We build assembly fixtures and transfer stations for a large appliance manufacturer, which reopens our prices every year. We need a double-acting tie-rod air cylinder to push, pull and lift guided loads. It must fit the brackets and rod knuckles already on the customer's lines.

Fitters must be able to soften the stop at each end from outside, with a hand tool. The magnetic switches that we stock must be able to read the end positions from outside. The cylinder will run on filtered, unlubricated air. We order one bore in several strokes. The 125 mm stroke is specified here, and the others should need few different pieces. The cost must leave room for yearly reductions.

| Need | Target or limit |
|---|---|
| Bore and stroke | 63 mm, 125 mm |
| Load, on its own guides | 80 kg |
| Speed | up to 500 mm/s |
| Air | 0.5 MPa normal, 1.0 MPa highest, 1.5 MPa proof |
| Length retracted, rod and studs included | at most 325 mm |
| Cross-section | at most 95 × 95 mm |
| Mass | at most 3.2 kg |
| Surroundings | 5 to 60 °C, indoors |
| Bracket, flat on the end face | 40 mm pilot hole; M10 × 1.25 studs on a 64 mm square, 14 mm proud at both ends |
| Rod end | male M18 × 1.5, 35 mm long with run-out |
| Air fittings | taper R 3/8, entering up to 11.4 mm |
| Volume | 10,000 a year, all strokes together |
| Price | €38 delivered |

**Design reasoning**

**What the air and the load ask**

1. *Force.* The bore gives 3,117 mm² (π/4 × 63²). At 0.5 MPa that is 1,559 N out. A 20 mm rod leaves 1,402 N in. Lifting 80 kg takes 785 N, about half of the push, which leaves force for friction and acceleration. At 1.0 MPa the push is 3,117 N, and I size the rod and piston for that. At proof pressure the covers are pushed apart by 4,676 N.

2. *Stopping.* 80 kg at 500 mm/s carries 10 J (½ × 80 × 0.5²). A 3 mm rubber bumper would need a mean 3.3 kN to absorb it, on top of the air force. An air cushion 22 mm long needs 455 N. I choose air cushions.

**Fitting cushions and nuts into the length**

3. *Cushion pockets inside the covers.* A 30 mm sleeve on each side of the piston stands 27 mm beyond the piston's face. Sockets ahead of covers of the same thickness would add 54 mm, giving 349 mm against the 325 mm limit. So the sleeves run into the covers. The barrel is 161 mm, each cover 31 mm, and the whole cylinder 295 mm retracted.

4. *Tie nuts below the face.* A nut and washer on the end face would stand 10 mm high and hold the bracket off. I put them in open corner notches 11 mm deep, so the nuts end 1 mm below the face and only the studs project at the corners.

5. *Port and needle side by side.* The port sits 8 mm to one side and the cushion needle 13 mm to the other, with about 8 mm of metal between thread and needle well. With a central port, the same wall would put the needle 21 mm out. Its drilling would then miss the cushion pocket, whose radius is 17 mm. A needle in a housing on top would add about 27 mm to the 85 mm cover and break the 95 mm limit.

**Pressure shell**

6. *Covers: aluminium A356, gravity die cast.* Milling the front cover from solid would start with 1.0 kg of aluminium (85 × 85 × 52.5 mm), too much at this price. Pressure die casting suits thin walls, but the metal round the port and tie rods is thick and could hide pores where air must not leak. Three pockets 26.5 mm deep lighten each cover. The one under the port is only 5 mm deep, which leaves 3.7 mm over the port thread. Apart from the front cover's boss, both covers share one outer form.

7. *Barrel: drawn 6063-T6 tube, 69 mm outside.* Hoop stress at proof is 16 MPa (1.5 × 63 / (2 × 3)). A steel tube of this size would add 0.5 kg and take the cylinder to about 3.3 kg. It would also screen the piston magnet from the switches.

8. *Tie rods: C45, M10 × 1.25, threads rolled.* The bracket fixes their size. Tightening to 10 N m gives about 5 kN each (10 / (0.2 × 0.010)), or 20 kN in all, against 4.7 kN at proof. The joints stay closed.

**Moving parts**

9. *Piston rod: C45, ground and hard chromed.* An M18 thread needs a rod slightly larger, hence 20 mm. The hardest pull, 2,803 N, puts 30 MPa on the M12 × 1.25 tail (92 mm²), before tightening.

10. *Piston: turned 6061-T6, clamped between two identical sleeves.* One sleeve's recess covers the rod's shoulder; the other's takes the washer and part of the nut. The recess saves 9 mm of depth at the rear.

11. *Guidance.* A bronze bush in the front cover and an acetal wear ring on the piston carry the rod. Fully extended, the tip is 185.5 mm ahead of the bush's middle and the bearings are only 53 mm apart. Each newton sideways at the tip puts 4.5 N on the bush and 3.5 N on the ring. I allow 20 N, so the load needs its own guides.

12. *Cushion control.* When the sleeve enters its seal, trapped air leaves past a 30° needle cone in a 3 mm seat. One turn opens about 1.8 mm², three turns about 4.5 mm². On reversal the seal lifts 1 mm and passes air through about 97 mm², more than the 79 mm² port passage, so the seal does not throttle the start.

**Bought parts, air and cables**

13. Bought: bush, seals, O-rings, magnet ring, snap rings, nuts, washers and label. Rubber seals are nitrile; the cushion seals are polyurethane. All are greased for life, since the air brings no oil.

14. Ports are parallel Rp 3/8 with 12.2 mm of full thread, for fittings that enter up to 11.4 mm. Hoses, valve and speed controls belong to the machine. The cylinder has no cables. The tie rods clear the barrel by 5.75 mm, which leaves a place for switch clamps.

**Making**

- Covers: gravity die cast, turned on both sides, drilled, tapped, painted.
- Barrel: sawn, faced, chamfered, hard anodised, polished.
- Piston rod: turned, flats milled, ground, chromed.
- Piston: turned. Sleeves: turned and anodised.
- Needles: turned, slotted, zinc plated.
- Tie rods: cut from wire, ends reduced, threads rolled, plated.
- Wear ring: injection moulded with its split.
- Only the barrel, piston rod and tie rods change with stroke.

**Assembly and service**

1. Press the bush into the front cover on a 20.02 mm mandrel, which sizes its bore.
2. Fit the cover seals, needles and snap rings; leave each needle one turn open.
3. Dress the piston. Stack sleeve, piston, sleeve, washer and nut on the rod, with locking compound.
4. Grease and enter the piston into the barrel, then add the rear cover.
5. Slide the front cover over the rod, with a cap on the thread.
6. Fit the tie rods with equal projection and tighten crosswise. The notches need a thin-walled socket 22 mm across.
7. Test stroke, leakage and cushions; add the rod nut and label.

For service, with the rod nut off, four nuts at one end release the covers, and the seals can be reached; the O-ring between piston and rod only once the locked piston nut is undone.

**Check against the brief**

- Bore and stroke: met, 63 mm and 125.5 mm nominal travel.
- 80 kg load: met on force, at 50 % of the push and 56 % of the pull at 0.5 MPa.
- 500 mm/s: to be tested. I rate each cushion at 8 J, an estimate, for level travel on 0.5 MPa. That covers 60 kg at full speed (7.5 J) or 80 kg at 440 mm/s.
- 80 kg and 500 mm/s together: missed. This is 10 J and needs an outside damper.
- Air pressure: to be tested at 1.5 MPa; cast covers need a leak test. At 1.0 MPa supply, stopping 8 J takes a mean cushion pressure of 1.44 MPa ((364 + 3,117) / 2,410), so the 8 J rating does not apply there. Lowering a load also reduces it. Before release for lowering loads, for supply above 0.5 MPa or for stops of more than 8 J, an outside damper must be sized for the load, its speed and the push of the air, and fitted. The model does not yet have this damper.
- Length: met, 295 mm against 325 mm.
- Cross-section: met, 85 mm square, or 86 mm high with a needle fully open, against 95 mm.
- Mass: met by estimate, 2.8 kg against 3.2 kg (1.9 kg plus 0.35 kg for each 50 mm of stroke); to be weighed.
- 5 to 60 °C: to be tested.
- Bracket, rod end and fittings: met at nominal size, with M10 × 1.25 studs on a 64 mm square, 14 mm proud, M18 × 1.5 over 35 mm with run-out, and 12.2 mm of port thread for 11.4 mm. A boss of exactly 40 mm could jam in the pilot hole, so the boss, at the rod end only, is turned to 39.87 mm (40 e11, paint included). At its largest, 39.95 mm, it still has 0.05 mm of play in a 40 mm hole.
- Switch reading: to be tested with the stocked switches.
- Softening the stops: met. A screwdriver turns each needle from outside, from shut to three turns open.
- Unlubricated air: greased for it, but seal life is not shown and needs an endurance test.
- Volume: not shown. 10,000 cylinders take 20,000 cover castings a year; the foundry's cycle time and number of dies must be worked out before release. Tooling serves all strokes.
- Price: not costed. Pieces, assembly, testing and delivery must be added up against €38, with room for the yearly reductions, before release. The shared cover form, cast covers, drawn tube and common sleeve serve a low price.

design.py (build123d, millimetres) builds the pieces and their assembly, and ends with product, the parts list, where each made piece names the folder of its shop programs. Its other words: bodies: what moves as one, the first standing still; joins: how the copies of a body hold; joints: a tree, each at 0 in the pose drawn; holds_by: the pair that keeps a setting, or hand, or load; flexible: thin and springy; stops: copies that meet at the end of a range; order: each copy with the way it comes from, and how far; show: about six seconds of the product at work; stands: false if it is held, hung or bolted down; mounted: what a wall, door or bench holds; yearly: how many are made in a year; spec: the ratings, loads, sizes and flows of such a product; drives: what moves each axis; tools: tool points with their payload.

FILE: design.py
"""Double-acting tie-rod air cylinder, 63 mm bore by 125 mm stroke, cushioned at both ends, with a magnetic piston."""
import functools
import math

from build123d import *


BORE = 63
STROKE = 125
TRAVEL = STROKE + 0.5  # the middle of the stroke's tolerance, +1/0
WORKING_MPA = 0.5
HIGHEST_MPA = 1.0
PROOF_MPA = 1.5
LEAD_ANGLE = 20  # of the ramps that a seal is pushed over
LEAD_TAN = math.tan(math.radians(LEAD_ANGLE))

# Covers: z runs from the outer face toward the barrel, y toward the port
COVER_SQUARE = 85
COVER_T = 31
COVER_CORNER = 10
COVER_DRAFT = 1
EDGE_BREAK = 0.5
TIE_PITCH = 64  # mounting square of the 63 mm bore's feet, flanges and clevises
TIE_HOLE = 10.5
TIE_CORE_D, TIE_CORE_Z = 13, 27  # from the notch down to this depth the hole is cored wider, which thins the corner
NOTCH_R = 11.5
NOTCH_DEPTH = 11
NOTCH_FILLET = 0.8  # clears the washer
NOTCH_RIM = 5
TOP_NOTCH_RIM = 7  # beside the pocket under the port
POCKET_SQUARE = 74
POCKET_CORNER = 2.5
POCKET_DEPTH = 26.5  # leaves a floor of 4.5 under the barrel
TOP_POCKET_DEPTH = 5  # leaves a wall round the port
SHALLOW_DRAFT = 3
CORE_DRAFT = 2
RIB_W = 8
HUB_D = 43
CAST_FILLET = 1.5
BOSS_D = 40 - 0.13  # pilot for a foot or flange: the middle of 40 e11, paint included
BOSS_H = 15
SPIGOT_D = BORE - 0.08
SPIGOT_H = 6.5
SPIGOT_Z = COVER_T + SPIGOT_H
GASKET_Z = COVER_T + 4.3  # past the barrel's lead-in
CUSHION_BORE = 34
CUSHION_GROOVE_D = 40
CUSHION_GROOVE_W = 7
CUSHION_GROOVE_Z = SPIGOT_Z - 2 - CUSHION_GROOVE_W
REAR_FLOOR = 3.5
GLAND_BORE = 23
GLAND_GROOVE_D = 28
GLAND_GROOVE_W = 6
GLAND_GROOVE_Z = 2 - BOSS_H
BUSH_D = 26  # H7 seat for an ISO 2795 bush
BUSH_PRESS = 0.045  # the bush is sold s7 outside
BUSH_BORE = 20.05  # sold E7 inside; pressed in on a sizing mandrel it closes to 20.02, which leaves the chromed rod 0.06
BUSH_L = 15
BUSH_CHAMFER = 0.6
BUSH_Z = GLAND_GROOVE_Z + GLAND_GROOVE_W + 1.5
FRONT_FLOOR = BUSH_Z + BUSH_L

# O-rings: one cord and one groove section throughout
CORD = 1.5
CORD_GROOVE_W = 2
CORD_ROOM = 1.2  # 20 % squeeze
GASKET_ID = 60
NEEDLE_RING_ID = 5.5

# Port: heights are above the cylinder's axis
PORT_D = 16.662
PORT_PITCH = 25.4 / 19
PORT_OFFSET = 8
PORT_Z = 17
PORT_TAP_DRILL = 15
PORT_THREAD_H = 30  # 12.2 of full thread, where the longest R 3/8 fitting goes in 11.4
PORT_TAP_H = PORT_THREAD_H - 2.5 * PORT_PITCH  # the end of the tap's lead
PORT_FLOOR_H = 24.5
PASSAGE_D = 10
PASSAGE_END_H = 6

# Needle hole and cushion bypass
NEEDLE_OFFSET = 13
NEEDLE_Z = 20
WELL_D = 10
WELL_FLOOR_H = 36
SNAP_WIRE = 0.8  # DIN 7993 B10
SNAP_GAP = 3
SNAP_GROOVE_W = 1  # square where the standard has it half round
SNAP_H = 40.8
NEEDLE_BORE = 8
NEEDLE_BORE_FLOOR_H = 29
NEEDLE_THREAD = 6
NEEDLE_PITCH = 0.75
NEEDLE_THREAD_H = 19.5
SEAT_D = 3
SEAT_H = 16.5
SEAT_END_H = 6
BLEED_D = 2.5
BLEED_OFFSET, BLEED_H = 14, 18

# Cushion needle: z runs up from the circle that shuts on the seat
NEEDLE_CONE = 15  # half angle
NEEDLE_TIP_D = 1.6
NEEDLE_STEM_D = 3.6
NEEDLE_THREAD_Z = 4.2
NEEDLE_NECK_D = 4.8
NEEDLE_NECK_Z = 11.7
NEEDLE_BODY_D = NEEDLE_BORE - 0.15
NEEDLE_BODY_Z = 13.2
NEEDLE_RING_Z = 15.2
NEEDLE_COLLAR_D = WELL_D - 0.2
NEEDLE_COLLAR_Z = 20.2
NEEDLE_HEAD_D = 8
NEEDLE_HOOP = 0.3  # this chamfer on the collar wedges the snap ring into its groove
NEEDLE_HEAD_Z = 21.87
NEEDLE_TOP_Z = 24.7
NEEDLE_SLOT_W = 1.2
NEEDLE_SLOT_DEPTH = 1.6
NEEDLE_TURNS = 3  # from the seat to the snap ring
NEEDLE_SET = 1  # turns open as delivered, which suits the full load
NEEDLE_SLOT_ANGLE = 125
NEEDLE_TAN = math.tan(math.radians(NEEDLE_CONE))
NEEDLE_TIP_Z = (NEEDLE_TIP_D - SEAT_D) / 2 / NEEDLE_TAN
NEEDLE_STEM_Z = (NEEDLE_STEM_D - SEAT_D) / 2 / NEEDLE_TAN

# Piston: z runs from its front face
PISTON_D = 62.2
PISTON_W = 22.5
PISTON_BORE = 14
DISH_D = 50  # lets air over the face at the ends of the stroke, and leaves a solid ring to land on
DISH_DEPTH = 1.5
SEAL_ROOT_D, SEAL_W, SEAL_Z = 53, 4, 4.75
MAGNET_ROOT_D, MAGNET_W, MAGNET_Z = 52, 4, 11.1
MAGNET_D = 61
WEAR_ROOT_D, WEAR_W, WEAR_Z = 60, 6, 17.8
WEAR_D = BORE - 0.2
SPLIT_GAP = 2
PISTON_GROOVES = [(SEAL_ROOT_D, SEAL_W + 0.5, SEAL_Z), (MAGNET_ROOT_D, MAGNET_W + 0.2, MAGNET_Z), (WEAR_ROOT_D, WEAR_W + 0.2, WEAR_Z)]
LIP_PRESS = 0.3  # each sealing lip stands this far into what it seals on

# Cushion sleeve: z runs from the piston to its nose
SLEEVE_D = 30
SLEEVE_L = 28.5
SLEEVE_NOSE_D = 28
SLEEVE_NOSE_L = 2.5
SLEEVE_RECESS_D = 25
SLEEVE_RECESS = 9
CUSHION_L = 22  # the last part of the stroke, over which the sleeve shuts the exhaust

# Cushion seal: it floats in its groove as a check valve, with at least the port passage's area open round its back
CHECK_LIFT = 1
CHECK_D, CHECK_CUP_D = 38.2, 35.5
CHECK_H = CUSHION_GROOVE_W - CHECK_LIFT
CHECK_LUGS, CHECK_LUG_W, CHECK_LUG_H = 6, 2.5, 1
CHECK_LUG_D = CUSHION_GROOVE_D - 0.2

# Barrel and tie rods
BARREL_D = 69  # drawn cylinder tube, 63 H8 inside once it is anodised and polished
BARREL_L = TRAVEL + PISTON_W + 2 * SPIGOT_H
BARREL_LEAD = 3
BARREL_MOUTH = BORE + 2 * BARREL_LEAD * LEAD_TAN  # 1 wider than the piston seal stands on its piston
BODY_L = BARREL_L + 2 * COVER_T
TIE_D = 10
TIE_BLANK = 9.12  # the ends are reduced to this for rolling; plated, the pitch diameter is 9.16, within 6g
TIE_THREAD_PITCH = 1.25
TIE_THREAD_L = 28
TIE_CHAMFER = 0.8
STUD = 14
TIE_L = BODY_L + 2 * STUD
TIE_NUT_AF, TIE_NUT_T = 17, 8  # DIN 934
TIE_NUT_ANGLE = 30  # corners up and down, flats to the sides
TIE_WASHER_ID, TIE_WASHER_D, TIE_WASHER_T = 10.5, 20, 2  # ISO 7089: flat, since it bears on painted aluminium
LABEL_L, LABEL_ARC, LABEL_T, LABEL_Y = 70, 56, 0.1, 66

# Piston rod: z runs from its tip
ROD_NOMINAL = 20
ROD_D = ROD_NOMINAL - 0.09  # 20 f8 once it is chromed
ROD_OUT = 58
ROD_THREAD, ROD_PITCH, ROD_END_L = 18, 1.5, 35  # M18 x 1.5 takes this bore's knuckles and floating joints
ROD_RUN_OUT = 3
ROD_TIP_CHAMFER = 1.5
ROD_LEAD = 2
FLATS_AF, FLATS_Z, FLATS_L = 17.8, 33, 7  # for an 18 spanner
FLATS_BLEND = 4  # into the ramp that ends each flat
TAIL_D = PISTON_BORE - 0.03
TAIL_THREAD, TAIL_PITCH, TAIL_THREAD_L = 12, 1.25, 17
TAIL_NUT_AF, TAIL_NUT_T = 18, 10.8
TAIL_WASHER_ID, TAIL_WASHER_D, TAIL_WASHER_T = 13, 24, 2.5
CENTRE_D = 3  # 60 degree centre hole in the tail
CENTRE_DEPTH = CENTRE_D / 2 / math.tan(math.radians(30))
ROD_NUT_AF, ROD_NUT_T, ROD_NUT_Z = 27, 11, 10

# Stations along the product's y, with the rod drawn in; the front cover's face is 0
AXIS_H = COVER_SQUARE / 2
PISTON_Y = BODY_L - SPIGOT_Z - PISTON_W
FRONT_SLEEVE_Y = PISTON_Y + DISH_DEPTH
REAR_SLEEVE_Y = PISTON_Y + PISTON_W - DISH_DEPTH
TAIL_WASHER_Y = REAR_SLEEVE_Y + SLEEVE_L - SLEEVE_RECESS
TAIL_NUT_Y = TAIL_WASHER_Y + TAIL_WASHER_T
ROD_SHOULDER_Z = ROD_OUT + FRONT_SLEEVE_Y - SLEEVE_L + SLEEVE_RECESS
ROD_L = ROD_OUT + TAIL_NUT_Y + TAIL_NUT_T + 1.5
NEEDLE_H = SEAT_H + NEEDLE_SET * NEEDLE_PITCH
FRONT, REAR = -1, 1  # the side of its own x on which each cover has its port

ON_FLOOR = (Align.CENTER, Align.CENTER, Align.MIN)


def turned(outline, mode=Mode.ADD, plane=Plane.XZ):
    """Revolves an outline of (diameter, height) or (diameter, height, corner radius) about the plane's upright."""
    with BuildSketch(plane, mode=Mode.PRIVATE) as section:
        with BuildLine():
            Polyline([(d / 2, z) for d, z, *_ in outline], close=True)
        make_face()
        for d, z, radius in (corner for corner in outline if len(corner) == 3):
            fillet(section.vertices().sort_by_distance((d / 2, z))[0], radius)
    return revolve(section.sketch, Axis(plane.origin, plane.y_dir), mode=mode)


def top_at(z):
    """Height of a cover's drafted top face above the axis."""
    return AXIS_H - (COVER_T - z) * math.tan(math.radians(COVER_DRAFT))


def notches(radius):
    """Sketches the four open corners round the tie rods."""
    with BuildSketch(mode=Mode.PRIVATE) as corners:
        with GridLocations(2 * TIE_PITCH, 2 * TIE_PITCH, 2, 2):
            RectangleRounded(TIE_PITCH + 2 * radius, TIE_PITCH + 2 * radius, radius)
    return corners.sketch


def pocket_outline(rim):
    """A pocket between rim, ribs and hub, drawn at the top, with that much rim round the notches."""
    with BuildSketch(mode=Mode.PRIVATE) as pockets:
        Rectangle(POCKET_SQUARE, POCKET_SQUARE)
        add(notches(NOTCH_R + rim), mode=Mode.SUBTRACT)
        for angle in (45, -45):
            Rectangle(2 * COVER_SQUARE, RIB_W, rotation=angle, mode=Mode.SUBTRACT)
        Circle(HUB_D / 2, mode=Mode.SUBTRACT)
        fillet([v for v in pockets.vertices() if abs(max(abs(v.X), abs(v.Y)) - TIE_PITCH / 2) > 0.01], POCKET_CORNER)
    return pockets.faces().sort_by(Axis.Y)[-1]


def cored(outline, depth, angle, stock, radius=CAST_FILLET):
    """The room that a drafted core with a rounded tip leaves in the outer face."""
    with BuildPart(mode=Mode.PRIVATE) as core:
        extrude(outline.translate((0, 0, -stock)), depth + stock, (0, 0, 1))
        draft([f for f in core.faces() if abs(f.normal_at().Z) < 0.5], Plane.XY, angle)
        fillet(core.edges().group_by(Axis.Z)[-1], radius)
    return core.part


@functools.cache
def cover_block(stock=0):
    """The body that both covers share, with that much stock on its faces: a drafted square with open notches for the tie nuts,
    cored corners, and deep pockets between ribs; the one under the port is shallow."""
    with BuildSketch(mode=Mode.PRIVATE) as tie_core:
        Circle(TIE_CORE_D / 2)
    with BuildPart(mode=Mode.PRIVATE) as block:
        with BuildSketch(Plane.XY.offset(-stock)):
            RectangleRounded(COVER_SQUARE, COVER_SQUARE, COVER_CORNER)
        extrude(amount=COVER_T + 2 * stock)
        draft([f for f in block.faces() if abs(f.normal_at().Z) < 0.5], Plane.XY.offset(COVER_T), -COVER_DRAFT)
        for corner in notches(NOTCH_R).faces():
            add(cored(corner, NOTCH_DEPTH, CORE_DRAFT, stock, NOTCH_FILLET), mode=Mode.SUBTRACT)
        chamfer(block.faces().sort_by(Axis.Z)[0].edges(), EDGE_BREAK + stock)
        with Locations((0, 0, NOTCH_DEPTH)), GridLocations(TIE_PITCH, TIE_PITCH, 2, 2):
            add(cored(tie_core.face(), TIE_CORE_Z - NOTCH_DEPTH, CORE_DRAFT, 0), mode=Mode.SUBTRACT)
        add(cored(pocket_outline(TOP_NOTCH_RIM), TOP_POCKET_DEPTH, SHALLOW_DRAFT, stock), mode=Mode.SUBTRACT)
        with PolarLocations(0, 3, start_angle=90, angular_range=270):
            add(cored(pocket_outline(NOTCH_RIM), POCKET_DEPTH, CORE_DRAFT, stock), mode=Mode.SUBTRACT)
    return block.part


def cover(side, bore, boss=()):
    """A cover with its spigot, its bore, and the port on that side with the needle opposite."""
    gasket_d, gasket_w = BORE - 2 * CORD_ROOM, CORD_GROOVE_W / 2
    groove_top = CUSHION_GROOVE_Z + CUSHION_GROOVE_W
    port_top, well_top = top_at(PORT_Z), top_at(NEEDLE_Z)
    snap_d, tap_drill = WELL_D + SNAP_WIRE, NEEDLE_THREAD - NEEDLE_PITCH
    with BuildPart() as part:
        add(cover_block())
        if boss:
            turned(boss)
        # Spigot with the barrel gasket's groove
        turned([(0, COVER_T), (SPIGOT_D, COVER_T), (SPIGOT_D, GASKET_Z - gasket_w), (gasket_d, GASKET_Z - gasket_w),
                (gasket_d, GASKET_Z + gasket_w), (SPIGOT_D, GASKET_Z + gasket_w), (SPIGOT_D, SPIGOT_Z - EDGE_BREAK),
                (SPIGOT_D - 2 * EDGE_BREAK, SPIGOT_Z), (0, SPIGOT_Z)])
        # Cushion pocket with its seal's groove
        turned([*bore, (CUSHION_BORE, CUSHION_GROOVE_Z), (CUSHION_GROOVE_D, CUSHION_GROOVE_Z), (CUSHION_GROOVE_D, groove_top),
                (CUSHION_BORE, groove_top), (CUSHION_BORE, SPIGOT_Z - EDGE_BREAK), (CUSHION_BORE + 2 * EDGE_BREAK, SPIGOT_Z),
                (0, SPIGOT_Z)], Mode.SUBTRACT)
        with Locations(Plane.XY.offset(COVER_T)):
            with GridLocations(TIE_PITCH, TIE_PITCH, 2, 2):
                CounterSinkHole(TIE_HOLE / 2, TIE_HOLE / 2 + EDGE_BREAK, COVER_T, 90)
        # Port: countersink, thread, tap drill, and the passage into the cushion pocket
        turned([(0, port_top + 1), (PORT_D + 2 + EDGE_BREAK, port_top + 1), (PORT_D, port_top - EDGE_BREAK / 2), (PORT_D, PORT_TAP_H),
                (PORT_TAP_DRILL, PORT_TAP_H), (PORT_TAP_DRILL, PORT_FLOOR_H), (PASSAGE_D, PORT_FLOOR_H), (PASSAGE_D, PASSAGE_END_H),
                (0, PASSAGE_END_H)], Mode.SUBTRACT, Plane((side * PORT_OFFSET, 0, PORT_Z)))
        # Needle hole: well with the snap ring's groove, sealing bore, thread, chamber, and the seat's drilling
        turned([(0, well_top + 1), (WELL_D + 2 + EDGE_BREAK, well_top + 1), (WELL_D, well_top - EDGE_BREAK / 2),
                (WELL_D, SNAP_H + SNAP_GROOVE_W / 2), (snap_d, SNAP_H + SNAP_GROOVE_W / 2), (snap_d, SNAP_H - SNAP_GROOVE_W / 2),
                (WELL_D, SNAP_H - SNAP_GROOVE_W / 2), (WELL_D, WELL_FLOOR_H), (NEEDLE_BORE + EDGE_BREAK, WELL_FLOOR_H),
                (NEEDLE_BORE, WELL_FLOOR_H - EDGE_BREAK / 2 / math.tan(math.radians(30))), (NEEDLE_BORE, NEEDLE_BORE_FLOOR_H),
                (NEEDLE_THREAD, NEEDLE_BORE_FLOOR_H), (NEEDLE_THREAD, NEEDLE_THREAD_H), (tap_drill, NEEDLE_THREAD_H), (tap_drill, SEAT_H),
                (SEAT_D, SEAT_H), (SEAT_D, SEAT_END_H), (0, SEAT_END_H)], Mode.SUBTRACT, Plane((-side * NEEDLE_OFFSET, 0, NEEDLE_Z)))
        # Bleed drilling from the barrel into the needle's chamber
        with Locations((-side * BLEED_OFFSET, BLEED_H, NEEDLE_Z)):
            Cylinder(BLEED_D / 2, SPIGOT_Z - NEEDLE_Z, align=ON_FLOOR, mode=Mode.SUBTRACT)
    return part.part


def make_front_cover():
    groove_top = GLAND_GROOVE_Z + GLAND_GROOVE_W
    boss = [(0, -BOSS_H), (BOSS_D - 2 * EDGE_BREAK, -BOSS_H), (BOSS_D, EDGE_BREAK - BOSS_H), (BOSS_D, 0), (0, 0)]
    bore = [(0, -BOSS_H), (GLAND_BORE + 2 * EDGE_BREAK, -BOSS_H), (GLAND_BORE, EDGE_BREAK - BOSS_H), (GLAND_BORE, GLAND_GROOVE_Z),
            (GLAND_GROOVE_D, GLAND_GROOVE_Z), (GLAND_GROOVE_D, groove_top), (GLAND_BORE, groove_top), (GLAND_BORE, BUSH_Z), (BUSH_D, BUSH_Z),
            (BUSH_D, FRONT_FLOOR - EDGE_BREAK), (BUSH_D + 2 * EDGE_BREAK, FRONT_FLOOR), (CUSHION_BORE, FRONT_FLOOR)]
    return cover(FRONT, bore, boss)


def make_rear_cover():
    # Its outer face repeats the front cover's pockets and has no boss
    return cover(REAR, [(0, REAR_FLOOR), (CUSHION_BORE, REAR_FLOOR)])


def make_barrel():
    with BuildPart() as barrel:
        turned([(BARREL_MOUTH, 0), (BARREL_D, 0), (BARREL_D, BARREL_L), (BARREL_MOUTH, BARREL_L), (BORE, BARREL_L - BARREL_LEAD), (BORE, BARREL_LEAD)])
    return barrel.part


def make_tie_rod():
    with BuildPart() as rod:
        Cylinder(TIE_D / 2, TIE_L, align=ON_FLOOR)
        chamfer(rod.edges().filter_by(GeomType.CIRCLE), TIE_CHAMFER)
    return rod.part


def make_piston_rod():
    step = ROD_L - TAIL_THREAD_L
    with BuildPart() as rod:
        turned([(0, 0), (ROD_THREAD - 2 * ROD_TIP_CHAMFER, 0), (ROD_THREAD, ROD_TIP_CHAMFER), (ROD_THREAD, ROD_END_L),
                (ROD_D, ROD_END_L + ROD_LEAD), (ROD_D, ROD_SHOULDER_Z), (TAIL_D, ROD_SHOULDER_Z), (TAIL_D, step - ROD_LEAD),
                (TAIL_THREAD, step), (TAIL_THREAD, ROD_L - 1), (TAIL_THREAD - 2, ROD_L), (CENTRE_D, ROD_L), (0, ROD_L - CENTRE_DEPTH)])
        # Spanner flats; each runs out in a ramp for the rod seal, ahead of the wiper
        flat, ramp = FLATS_AF / 2, FLATS_Z + FLATS_L
        with BuildSketch(Plane.XZ) as flats:
            with BuildLine():
                Polyline((flat, FLATS_Z), (flat + 2, FLATS_Z), (flat + 2, ramp + 2 / LEAD_TAN), (flat, ramp), close=True)
            make_face()
            fillet(flats.vertices().sort_by_distance((flat, ramp))[0], FLATS_BLEND)
            mirror(about=Plane.YZ)
        extrude(amount=ROD_NOMINAL / 2, both=True, mode=Mode.SUBTRACT)
    return rod.part


def make_piston():
    ring_d, ring_z, back = PISTON_BORE + 2 * CORD_ROOM, DISH_DEPTH + CORD_GROOVE_W, PISTON_W - DISH_DEPTH
    rim, dish = PISTON_D - 2 * EDGE_BREAK, DISH_D - 2 * DISH_DEPTH
    with BuildPart() as piston:
        turned([(PISTON_BORE, ring_z), (ring_d, ring_z), (ring_d, DISH_DEPTH + 0.3), (ring_d + 0.6, DISH_DEPTH), (dish, DISH_DEPTH), (DISH_D, 0),
                (rim, 0), (PISTON_D, EDGE_BREAK), (PISTON_D, PISTON_W - EDGE_BREAK), (rim, PISTON_W), (DISH_D, PISTON_W), (dish, back),
                (PISTON_BORE + 2 * EDGE_BREAK, back), (PISTON_BORE, back - EDGE_BREAK)])
        # Grooves for the seal, the magnet and the wear ring
        for root, width, z in PISTON_GROOVES:
            turned([(root, z - width / 2), (BORE, z - width / 2), (BORE, z + width / 2), (root, z + width / 2)], Mode.SUBTRACT)
    return piston.part


def make_cushion_sleeve():
    floor, mouth = SLEEVE_L - SLEEVE_RECESS, PISTON_BORE + 2 * EDGE_BREAK
    with BuildPart() as sleeve:
        turned([(PISTON_BORE, 0.3), (PISTON_BORE + 0.6, 0), (SLEEVE_D - 0.6, 0), (SLEEVE_D, 0.3), (SLEEVE_D, SLEEVE_L - SLEEVE_NOSE_L),
                (SLEEVE_NOSE_D, SLEEVE_L), (SLEEVE_RECESS_D + 0.6, SLEEVE_L), (SLEEVE_RECESS_D, SLEEVE_L - 0.3), (SLEEVE_RECESS_D, floor),
                (mouth, floor), (PISTON_BORE, floor - EDGE_BREAK)])
    return sleeve.part


def make_cushion_needle():
    root, half = NEEDLE_BORE - 2 * CORD_ROOM, CORD_GROOVE_W / 2
    with BuildPart() as needle:
        turned([(0, NEEDLE_TIP_Z), (NEEDLE_TIP_D, NEEDLE_TIP_Z), (NEEDLE_STEM_D, NEEDLE_STEM_Z), (NEEDLE_STEM_D, NEEDLE_THREAD_Z),
                (NEEDLE_THREAD - 2 * EDGE_BREAK, NEEDLE_THREAD_Z), (NEEDLE_THREAD, NEEDLE_THREAD_Z + EDGE_BREAK), (NEEDLE_THREAD, NEEDLE_NECK_Z),
                (NEEDLE_NECK_D, NEEDLE_NECK_Z), (NEEDLE_NECK_D, NEEDLE_BODY_Z), (NEEDLE_BODY_D - 0.6, NEEDLE_BODY_Z), (NEEDLE_BODY_D, NEEDLE_BODY_Z + 0.3),
                (NEEDLE_BODY_D, NEEDLE_RING_Z - half), (root, NEEDLE_RING_Z - half), (root, NEEDLE_RING_Z + half), (NEEDLE_BODY_D, NEEDLE_RING_Z + half),
                (NEEDLE_BODY_D, NEEDLE_COLLAR_Z), (NEEDLE_COLLAR_D, NEEDLE_COLLAR_Z), (NEEDLE_COLLAR_D, NEEDLE_HEAD_Z - NEEDLE_HOOP),
                (NEEDLE_COLLAR_D - 2 * NEEDLE_HOOP, NEEDLE_HEAD_Z), (NEEDLE_HEAD_D, NEEDLE_HEAD_Z),
                (NEEDLE_HEAD_D, NEEDLE_TOP_Z - 0.3), (NEEDLE_HEAD_D - 0.6, NEEDLE_TOP_Z), (0, NEEDLE_TOP_Z)])
        # Screwdriver slot
        with Locations((0, 0, NEEDLE_TOP_Z)):
            Box(WELL_D, NEEDLE_SLOT_W, 2 * NEEDLE_SLOT_DEPTH, mode=Mode.SUBTRACT)
    return needle.part


def split_ring(inside, outside, width):
    with BuildPart() as ring:
        with BuildSketch():
            Circle(outside / 2)
            Circle(inside / 2, mode=Mode.SUBTRACT)
            Rectangle(SPLIT_GAP, outside, align=(Align.CENTER, Align.MIN), mode=Mode.SUBTRACT)
        extrude(amount=width / 2, both=True)
    return ring.part


def make_wear_ring():
    return split_ring(WEAR_ROOT_D, WEAR_D, WEAR_W)


def make_magnet_ring():
    return split_ring(MAGNET_ROOT_D, MAGNET_D, MAGNET_W)


def make_piston_seal():
    # A flat ring with a narrow crown, which seals both ways
    root, crown, half = SEAL_ROOT_D - 2 * LIP_PRESS, BORE + 2 * LIP_PRESS, SEAL_W / 2
    with BuildPart() as seal:
        turned([(root, -1), (SEAL_ROOT_D + 1.5, -half), (BORE - 3, -half), (crown, -0.6), (crown, 0.6), (BORE - 3, half), (SEAL_ROOT_D + 1.5, half), (root, 1)])
    return seal.part


def make_rod_seal():
    """Heel on z = 0, pressure lips toward +z, wiper lip out through the gland's mouth."""
    lip, back, high = ROD_NOMINAL - 2 * LIP_PRESS, GLAND_GROOVE_D + 2 * LIP_PRESS, GLAND_GROOVE_W - 0.5
    wiper, middle = -BOSS_H - GLAND_GROOVE_Z, (ROD_NOMINAL + GLAND_GROOVE_D) / 2
    with BuildPart() as seal:
        turned([(lip, wiper), (ROD_NOMINAL + 1.2, wiper), (GLAND_BORE - 0.2, 0), (GLAND_GROOVE_D, 0), (GLAND_GROOVE_D, 2.5), (back, high - 1),
                (GLAND_GROOVE_D - 0.8, high), (middle + 1.2, high), (middle, 3), (middle - 1.2, high), (ROD_NOMINAL + 0.8, high), (lip, high - 1),
                (ROD_NOMINAL + 0.8, 2), (ROD_NOMINAL + 0.8, 0)])
    return seal.part


def make_cushion_seal():
    """Heel on z = 0, lip toward the piston. Trapped air presses the heel on the groove's wall and the lip on the sleeve.
    The supply lifts the ring onto its lugs, and passes under the heel, round the back and between the lugs."""
    lip, face = SLEEVE_D - 2 * LIP_PRESS, CHECK_H - CHECK_LUG_H
    with BuildPart() as seal:
        turned([(SLEEVE_D + 2.5, 0), (CHECK_D, 0), (CHECK_D, face), (CHECK_CUP_D, face), (CHECK_CUP_D - 1.5, 2), (SLEEVE_D + 1, CHECK_H),
                (lip, CHECK_H - 0.3), (lip, CHECK_H - 1.5)])
        # Lugs: they centre the ring in its groove and stand it off the groove's front wall
        with BuildSketch(Plane.XZ) as lug:
            with BuildLine():
                Polyline((CHECK_D / 2, 1), (CHECK_LUG_D / 2, 2), (CHECK_LUG_D / 2, CHECK_H), (CHECK_CUP_D / 2, CHECK_H), (CHECK_CUP_D / 2, face),
                         (CHECK_D / 2, face), close=True)
            make_face()
        one = revolve(axis=Axis.Z, revolution_arc=math.degrees(2 * CHECK_LUG_W / CHECK_D), mode=Mode.PRIVATE)
        with PolarLocations(0, CHECK_LUGS):
            add(one)
    return seal.part


def make_rod_bush():
    with BuildPart() as bush:
        Cylinder((BUSH_D + BUSH_PRESS) / 2, BUSH_L, align=ON_FLOOR)
        Cylinder(BUSH_BORE / 2, BUSH_L, align=ON_FLOOR, mode=Mode.SUBTRACT)
        chamfer(bush.edges().filter_by(GeomType.CIRCLE), BUSH_CHAMFER)
    return bush.part


def o_ring(inside):
    with BuildPart() as ring:
        Torus((inside + CORD) / 2, CORD / 2)
    return ring.part


def make_barrel_gasket():
    return o_ring(GASKET_ID)


def make_piston_gasket():
    return o_ring(PISTON_BORE)


def make_needle_seal():
    return o_ring(NEEDLE_RING_ID)


def make_snap_ring():
    gap = math.degrees(2 * math.asin(SNAP_GAP / WELL_D))
    with BuildPart() as ring:
        Torus(WELL_D / 2, SNAP_WIRE / 2, major_angle=360 - gap, rotation=(0, 0, gap / 2))
    return ring.part


def hexagon_nut(thread, flats, thickness):
    corners = flats / math.cos(math.radians(30))
    drop = (corners - flats) / 2 * math.tan(math.radians(30))
    with BuildPart() as nut:
        with BuildSketch():
            RegularPolygon(flats / 2, 6, major_radius=False)
        extrude(amount=thickness)
        turned([(thread, 0), (flats - 0.4, 0), (corners + 0.4, drop + 0.25), (corners + 0.4, thickness - drop - 0.25), (flats - 0.4, thickness),
                (thread, thickness)], Mode.INTERSECT)
    return nut.part


def make_tie_nut():
    return hexagon_nut(TIE_D, TIE_NUT_AF, TIE_NUT_T)


def make_piston_nut():
    return hexagon_nut(TAIL_THREAD, TAIL_NUT_AF, TAIL_NUT_T)


def make_rod_nut():
    return hexagon_nut(ROD_THREAD, ROD_NUT_AF, ROD_NUT_T)


def flat_washer(inside, outside, thickness):
    with BuildPart() as washer:
        Cylinder(outside / 2, thickness, align=ON_FLOOR)
        Cylinder(inside / 2, thickness, align=ON_FLOOR, mode=Mode.SUBTRACT)
    return washer.part


def make_tie_washer():
    return flat_washer(TIE_WASHER_ID, TIE_WASHER_D, TIE_WASHER_T)


def make_piston_washer():
    return flat_washer(TAIL_WASHER_ID, TAIL_WASHER_D, TAIL_WASHER_T)


def make_label():
    with BuildPart() as label:
        with BuildSketch(Plane.XZ.rotated((0, 0, 90 - LABEL_ARC / 2))):
            with Locations((BARREL_D / 2, 0)):
                Rectangle(LABEL_T, LABEL_L, align=Align.MIN)
        revolve(axis=Axis.Z, revolution_arc=LABEL_ARC)
    return label.part


def along(y, way=1, x=0, z=0):
    """A place on the cylinder's axis, or x and z off it: the piece's z runs along way * y, and its y points up."""
    return Location(Plane((x, y, AXIS_H + z), x_dir=(-way, 0, 0), z_dir=(0, way, 0)))


def in_cover(end, z=0, x=0, h=0):
    """The same, z in from the outer face of the front or rear cover."""
    return along(z, 1, x, h) if end == FRONT else along(BODY_L - z, -1, x, h)


def in_well(end, h):
    """Upright on the axis of that cover's needle, h above the cylinder's axis."""
    return Location(in_cover(end, NEEDLE_Z, -NEEDLE_OFFSET, h).position, (0, 0, NEEDLE_SLOT_ANGLE))


def point(place):
    return [round(v, 3) for v in place.position]


ENDS = (FRONT, REAR)
CORNERS = [(x * TIE_PITCH / 2, z * TIE_PITCH / 2) for x, z in ((1, 1), (-1, -1), (-1, 1), (1, -1))]  # in the order of tightening
NUT_SEAT_Z = NOTCH_DEPTH - TIE_WASHER_T
FLIP = Rotation(0, 180, 0)

if __name__ == "__main__":
    tie_rod, tie_nut, tie_washer, sleeve = make_tie_rod(), make_tie_nut(), make_tie_washer(), make_cushion_sleeve()
    needle, needle_seal, snap_ring = make_cushion_needle(), make_needle_seal(), make_snap_ring()
    barrel_gasket, cushion_seal = make_barrel_gasket(), make_cushion_seal()
    assembly = Compound(children=[
        in_cover(FRONT) * make_front_cover(),  # Front cover-1
        in_cover(REAR) * make_rear_cover(),  # Rear cover-1
        along(COVER_T) * make_barrel(),  # Barrel-1
        along(LABEL_Y) * make_label(),  # Label-1
        *[along(-STUD, 1, x, z) * tie_rod for x, z in CORNERS],  # Tie rod
        *[in_cover(end, NOTCH_DEPTH, x, z) * FLIP * tie_washer for end in ENDS for x, z in CORNERS],  # Tie washer
        *[in_cover(end, NUT_SEAT_Z, x, z) * FLIP * Rotation(0, 0, TIE_NUT_ANGLE) * tie_nut for end in ENDS for x, z in CORNERS],  # Tie nut
        in_cover(FRONT, BUSH_Z) * make_rod_bush(),  # Rod bush-1
        in_cover(FRONT, GLAND_GROOVE_Z) * make_rod_seal(),  # Rod seal-1
        *[in_cover(end, GASKET_Z) * barrel_gasket for end in ENDS],  # Barrel gasket
        *[in_cover(end, CUSHION_GROOVE_Z) * cushion_seal for end in ENDS],  # Cushion seal
        *[in_well(end, NEEDLE_H) * needle for end in ENDS],  # Cushion needle
        *[in_well(end, NEEDLE_H + NEEDLE_RING_Z) * needle_seal for end in ENDS],  # Needle seal
        *[in_well(end, SNAP_H) * snap_ring for end in ENDS],  # Snap ring
        along(-ROD_OUT) * make_piston_rod(),  # Piston rod-1
        along(ROD_NUT_Z - ROD_OUT) * Rotation(0, 0, 30) * make_rod_nut(),  # Rod nut-1
        along(FRONT_SLEEVE_Y, -1) * sleeve,  # Cushion sleeve-1
        along(REAR_SLEEVE_Y) * sleeve,  # Cushion sleeve-2
        along(PISTON_Y) * make_piston(),  # Piston-1
        along(FRONT_SLEEVE_Y + CORD_GROOVE_W / 2) * make_piston_gasket(),  # Piston gasket-1
        along(PISTON_Y + SEAL_Z) * make_piston_seal(),  # Piston seal-1
        along(PISTON_Y + MAGNET_Z) * make_magnet_ring(),  # Magnet ring-1
        along(PISTON_Y + WEAR_Z) * make_wear_ring(),  # Wear ring-1
        along(TAIL_WASHER_Y) * make_piston_washer(),  # Piston washer-1
        along(TAIL_NUT_Y) * make_piston_nut(),  # Piston nut-1
    ])


def thread(male, d, pitch, start, end):
    return {"male": male, "d": d, "pitch": pitch, "from": list(start), "to": list(end)}


def cover_threads(side):
    port, needle = side * PORT_OFFSET, -side * NEEDLE_OFFSET
    return [thread(False, PORT_D, PORT_PITCH, (port, top_at(PORT_Z), PORT_Z), (port, PORT_TAP_H, PORT_Z)),
            thread(False, NEEDLE_THREAD, NEEDLE_PITCH, (needle, NEEDLE_BORE_FLOOR_H, NEEDLE_Z), (needle, NEEDLE_THREAD_H, NEEDLE_Z))]


def copies(name, first, last):
    return [f"{name}-{k}" for k in range(first, last + 1)]


def cover_steps(n, inward):
    """Fitting out a cover: its seals go in from the spigot, its needle and snap ring from above."""
    return [{"put": [f"Cushion seal-{n}"], "from": inward, "travel": 15},
            {"put": [f"Barrel gasket-{n}"], "from": inward, "travel": 10},
            {"group": f"needle {n}", "steps": [{"put": [f"Cushion needle-{n}"]}, {"put": [f"Needle seal-{n}"], "from": DOWN, "travel": 20}]},
            {"put": [f"@needle {n}"], "from": UP, "travel": 30},
            {"put": [f"Snap ring-{n}"], "from": UP, "travel": 10}]


def air_ways(end, name, home):
    """From a port to its chamber: the full passage in mid-stroke; with the piston at home there, the needle's bypass for the exhaust,
    and the way round the lifted cushion seal for the supply."""
    way = {"of": "air", "bar": 10 * HIGHEST_MPA, "in": point(in_cover(end, PORT_Z, PORT_OFFSET, PORT_THREAD_H + 5)),
           "out": point(in_cover(end, SPIGOT_Z + DISH_DEPTH / 2, -BLEED_OFFSET, BLEED_H))}
    shut = {"stroke": home, f"{name} cushion": NEEDLE_RANGE[0], f"{name} check": 0}
    return [{**way, "open": {"stroke": STROKE / 2}, "bore": 8},
            {**way, "open": {**shut, f"{name} cushion": NEEDLE_RANGE[1]}, "shut": shut},
            {**way, "open": {**shut, f"{name} check": CHECK_LIFT}, "shut": shut}]


UP, DOWN, AHEAD, BEHIND = [0, 0, 1], [0, 0, -1], [0, -1, 0], [0, 1, 0]
PISTON_AREA = math.pi / 4 * BORE ** 2
GREY = "#7c7c7e paint"
NITRILE = {"material": "rubber NBR", "finish": "black rubber"}
NEEDLE_RANGE = [-360 * NEEDLE_SET, 360 * (NEEDLE_TURNS - NEEDLE_SET)]

product = {
    "name": "Tie-rod air cylinder 63 x 125",
    "yearly": 10000,  # this bore in all its strokes, which differ only in the lengths of barrel, rod and tie rods
    "pieces": {
        # Such covers are usually pressure die cast; round the port and the tie rods these are too thick for that, and take a gravity die
        "Front cover": {"folder": "front_cover", "material": "aluminium A356", "finish": GREY, "threads": cover_threads(FRONT)},
        "Rear cover": {"folder": "rear_cover", "material": "aluminium A356", "finish": GREY, "threads": cover_threads(REAR)},
        "Barrel": {"folder": "barrel", "material": "aluminium 6063-T6", "finish": "anodised aluminium"},
        "Tie rod": {"folder": "tie_rod", "material": "steel C45", "finish": "chrome",
                    "threads": [thread(True, TIE_D, TIE_THREAD_PITCH, (0, 0, z), (0, 0, z + TIE_THREAD_L)) for z in (0, TIE_L - TIE_THREAD_L)]},
        "Piston rod": {"folder": "piston_rod", "material": "steel C45", "finish": "chrome",
                       "threads": [thread(True, ROD_THREAD, ROD_PITCH, (0, 0, 0), (0, 0, ROD_END_L - ROD_RUN_OUT)),
                                   thread(True, TAIL_THREAD, TAIL_PITCH, (0, 0, ROD_L - TAIL_THREAD_L + ROD_RUN_OUT), (0, 0, ROD_L))]},
        "Piston": {"folder": "piston", "material": "aluminium 6061-T6", "finish": "aluminium"},
        "Cushion sleeve": {"folder": "cushion_sleeve", "material": "aluminium 6061-T6", "finish": "anodised aluminium"},
        "Cushion needle": {"folder": "cushion_needle", "material": "free-cutting steel 11SMnPb30", "finish": "zinc steel",
                           "threads": [thread(True, NEEDLE_THREAD, NEEDLE_PITCH, (0, 0, NEEDLE_THREAD_Z), (0, 0, NEEDLE_NECK_Z))]},
        "Wear ring": {"folder": "wear_ring", "material": "acetal (POM)", "finish": "white plastic", "flexible": True},
        "Tie nut": {"bought": "hexagon nut DIN 934 M10 x 1.25, 17 across flats, 8 thick, class 8", "material": "steel", "finish": GREY, "grams": 11,
                    "threads": [thread(False, TIE_D, TIE_THREAD_PITCH, (0, 0, 0), (0, 0, TIE_NUT_T))]},
        "Tie washer": {"bought": "ISO7089 M10", "material": "steel", "finish": GREY},
        # The rod nut is ordered zinc plated with a trivalent passivation; its olive colour comes from a tinted top coat
        "Rod nut": {"bought": "hexagon rod nut M18 x 1.5, 27 across flats, 11 thick, zinc plated, trivalent passivation, olive top coat", "material": "steel", "finish": "#85876f paint", "grams": 32,
                    "threads": [thread(False, ROD_THREAD, ROD_PITCH, (0, 0, 0), (0, 0, ROD_NUT_T))]},
        "Piston nut": {"bought": "ISO4032 M12x1.25"},
        "Piston washer": {"bought": "ISO7089 M12"},
        "Rod bush": {"bought": "sintered bronze bush 20 x 26 x 15", "material": "sintered bronze SINT-A50, oil-soaked", "finish": "bronze", "grams": 21},
        "Rod seal": {"bought": "pneumatic rod seal with wiper lip for a 20 rod, groove 28 x 6, NBR", **NITRILE, "grams": 1.8},
        "Piston seal": {"bought": "double-acting pneumatic piston seal 63 x 53 x 4, NBR", **NITRILE, "grams": 4.3},
        "Cushion seal": {"bought": "pneumatic cushion seal with check action for a 30 sleeve, floating in a groove 40 x 7, polyurethane", "material": "polyurethane rubber 90 shore A", "finish": "#c9a13b rubber", "grams": 2.3},
        "Barrel gasket": {"bought": "ORING 60x1.5", **NITRILE},
        "Piston gasket": {"bought": "ORING 14x1.5", **NITRILE},
        "Needle seal": {"bought": "ORING 5.5x1.5", **NITRILE},
        "Snap ring": {"bought": "round wire snap ring DIN 7993 B10, in a bore 10, wire 0.8", "material": "spring steel", "finish": "steel, oiled", "grams": 0.11, "flexible": True},
        "Magnet ring": {"bought": "split ring magnet 61 x 52 x 4, rubber-bonded ferrite, magnetised along", "material": "rubber-bonded ferrite", "finish": "#3b2f2a rubber", "grams": 11},
        "Label": {"bought": "self-adhesive polyester label 70 x 34, blank", "material": "PET", "finish": "white plastic", "grams": 0.3},
    },
    "bodies": {
        "body": ["Barrel-1"],
        "piston seal": ["Piston seal-1"],
        "rod": ["Piston rod-1", "Rod nut-1", *copies("Cushion sleeve", 1, 2), "Piston-1", "Piston gasket-1", "Magnet ring-1", "Wear ring-1",
                "Piston washer-1", "Piston nut-1"],
        "front needle": ["Cushion needle-1", "Needle seal-1"],
        "rear needle": ["Cushion needle-2", "Needle seal-2"],
        "front cushion seal": ["Cushion seal-1"],
        "rear cushion seal": ["Cushion seal-2"],
    },
    "joins": [["Rod bush-1", "Front cover-1", "press"], ["Label-1", "Barrel-1", "glue"],
              ["Snap ring-1", "Front cover-1", "snap"], ["Snap ring-2", "Rear cover-1", "snap"], ["Wear ring-1", "Piston-1", "snap"],
              ["Piston nut-1", "Piston rod-1", "glue"]],  # locking compound in the thread
    "joints": [
        {"name": "stroke", "type": "slide", "on": "body", "moves": "piston seal", "at": point(along(PISTON_Y + SEAL_Z)), "axis": AHEAD, "range": [0, TRAVEL]},
        {"name": "rod spin", "type": "hinge", "on": "piston seal", "moves": "rod", "at": point(along(PISTON_Y + SEAL_Z)), "axis": AHEAD,
         "holds_by": ["Piston seal-1", "Piston-1"]},
        *[{"name": f"{name} cushion", "type": "screw", "on": "body", "moves": f"{name} needle", "at": point(in_well(end, NEEDLE_H)), "axis": UP,
           "pitch": NEEDLE_PITCH, "range": NEEDLE_RANGE, "holds_by": [f"Needle seal-{n}", f"{name.title()} cover-1"]}
          for n, name, end in ((1, "front", FRONT), (2, "rear", REAR))],
        # The air moves each cushion seal across its groove: onto its heel to cushion, onto its lugs to start the next stroke
        *[{"name": f"{name} check", "type": "slide", "on": "body", "moves": f"{name} cushion seal", "at": point(in_cover(end, CUSHION_GROOVE_Z)),
           "axis": inward, "range": [0, CHECK_LIFT], "holds_by": "load"} for name, end, inward in (("front", FRONT, BEHIND), ("rear", REAR, AHEAD))],
    ],
    "stops": [
        {"joint": "stroke", "at": 0, "between": ["Piston-1", "Rear cover-1"]},
        {"joint": "stroke", "at": TRAVEL, "between": ["Piston-1", "Front cover-1"]},
        *[{"joint": f"{name} cushion", "at": at, "between": [f"Cushion needle-{n}", stop]} for n, name in ((1, "front"), (2, "rear"))
          for at, stop in zip(NEEDLE_RANGE, (f"{name.title()} cover-1", f"Snap ring-{n}"))],
        *[{"joint": f"{name} check", "at": at, "between": [f"Cushion seal-{n}", f"{name.title()} cover-1"]} for n, name in ((1, "front"), (2, "rear"))
          for at in (0, CHECK_LIFT)],
    ],
    # Supply: compressed air at 0.05 to 1.0 MPa from the machine's five-port valve; the rear port extends, the front port retracts.
    # There is nothing electric. The machine's dump valve is the stop circuit.
    # The air pushes on the piston's own faces, not through its seal, and pulls a tenth less than it pushes
    "drives": [{"joint": "stroke", "by": ["Barrel-1", "Piston seal-1"], "rated": round(WORKING_MPA * PISTON_AREA),
                "peak": round(HIGHEST_MPA * PISTON_AREA), "speed": 500, "brake": False}],
    # Load and speed are separate limits. A cushion stops 8 J, which is the full load at 440 mm/s or 60 kg at full speed; more takes an outside damper
    "tools": [{"on": "Piston rod-1", "at": point(along(-ROD_OUT)), "payload_kg": 80}],  # lifted or pushed along the rod, on the load's own guides
    # Seals, bore, sleeves and rod are greased for life as they go together; the bush is pressed in on a mandrel of 20.02, which sizes its bore
    "order": [
        {"group": "rear end", "steps": [{"put": ["Rear cover-1"]}, *cover_steps(2, AHEAD)]},
        {"group": "front end", "steps": [{"put": ["Front cover-1"]}, {"put": ["Rod bush-1"], "from": BEHIND, "travel": 50},
                                         {"put": ["Rod seal-1"], "from": AHEAD, "travel": 15}, *cover_steps(1, BEHIND)]},
        {"group": "piston", "steps": [{"put": ["Piston-1"]}, {"put": ["Magnet ring-1"], "from": BEHIND, "travel": 25},
                                      {"put": ["Piston seal-1"], "from": AHEAD, "travel": 15}, {"put": ["Wear ring-1"], "from": BEHIND, "travel": 15},
                                      {"put": ["Piston gasket-1"], "from": AHEAD, "travel": 10}]},
        {"group": "rod", "steps": [{"put": ["Piston rod-1"]}, {"put": ["Cushion sleeve-1"], "from": BEHIND, "travel": 90},
                                   {"put": ["@piston"], "from": BEHIND, "travel": 70}, {"put": ["Cushion sleeve-2"], "from": BEHIND, "travel": 45},
                                   {"put": ["Piston washer-1"], "from": BEHIND, "travel": 20}, {"put": ["Piston nut-1"], "from": BEHIND, "travel": 15}]},
        {"put": ["Barrel-1"]},
        {"put": ["@rod"], "from": BEHIND, "travel": ROD_L},
        {"put": ["@rear end"], "from": BEHIND, "travel": 45},
        {"put": ["@front end"], "from": AHEAD, "travel": 110},  # over a cap on the thread; the rod's cone and the flats' ramps open the seal
        {"put": copies("Tie rod", 1, 4), "from": BEHIND, "travel": TIE_L},
        {"put": copies("Tie washer", 1, 4), "from": AHEAD, "travel": 35},
        {"put": copies("Tie nut", 1, 4), "from": AHEAD, "travel": 35},
        {"put": copies("Tie washer", 5, 8), "from": BEHIND, "travel": 35},
        {"put": copies("Tie nut", 5, 8), "from": BEHIND, "travel": 35},  # crosswise to 10 N m, with a thin-walled socket 22 across
        {"put": ["Rod nut-1"], "from": AHEAD, "travel": 30},  # run on by hand; in use it locks against the load's knuckle
        {"put": ["Label-1"], "from": UP, "travel": 20},
    ],
    # In use a flange or foot of the machine sits on the pilot boss, and is bolted against the front cover's face by the four studs
    "stands": False,
    "mounted": ["Front cover-1", *copies("Tie rod", 1, 4)],
    "show": [{"move": {"rear check": CHECK_LIFT}, "seconds": 0.1},
             {"move": {"stroke": TRAVEL - CUSHION_L}, "seconds": 0.9}, {"move": {"stroke": TRAVEL}, "seconds": 0.5},
             {"move": {"front cushion": 360, "rear cushion": 360, "rod spin": 180}, "seconds": 1.2},
             {"move": {"front check": CHECK_LIFT, "rear check": 0}, "seconds": 0.1},
             {"move": {"stroke": CUSHION_L}, "seconds": 0.9}, {"move": {"stroke": 0}, "seconds": 0.4},
             {"move": {"front check": 0, "rear check": CHECK_LIFT}, "seconds": 0.1}, {"move": {"stroke": TRAVEL}, "seconds": 0.9},
             {"move": {"front check": CHECK_LIFT, "rear check": 0}, "seconds": 0.1}, {"move": {"stroke": 0}, "seconds": 0.9}],
    "spec": {
        "size": [ROD_OUT + BODY_L + STUD, COVER_SQUARE, COVER_SQUARE],
        "grams": 2800,  # an estimate for the series: 1.9 kg plus 0.35 kg for each 50 mm of stroke
        # The ports take taper R 3/8 fittings, which seal in the thread and need no spot face
        "mates": [["Piston rod-1", f"M{ROD_THREAD}x{ROD_PITCH}"], ["Front cover-1", "Rp3/8"], ["Rear cover-1", "Rp3/8"],
                  ["Tie rod-1", f"M{TIE_D}x{TIE_THREAD_PITCH}"], ["Front cover-1", f"holes {TIE_PITCH}"], ["Rear cover-1", f"holes {TIE_PITCH}"]],
        "loads": [*[{"in": copy, "bar": 10 * PROOF_MPA} for copy in ("Barrel-1", "Front cover-1", "Rear cover-1")],
                  {"joint": "stroke", "newtons": round(HIGHEST_MPA * PISTON_AREA)},
                  {"on": "Piston rod-1", "newtons": round(HIGHEST_MPA * PISTON_AREA), "way": BEHIND, "at": point(along(-ROD_OUT))}],
        "work": [{"drive": "stroke", "by": "fluid", "out": "stroke", "travel": STROKE, "newtons": round(0.85 * WORKING_MPA * PISTON_AREA),
                  "rated": round(WORKING_MPA * PISTON_AREA)}],
        # Each port feeds its side of the piston; at the end of the stroke the air leaves only past the needle, and comes in round the cushion seal
        "flows": [flow for end, name, home in ((FRONT, "front", TRAVEL), (REAR, "rear", 0)) for flow in air_ways(end, name, home)],
    },
}
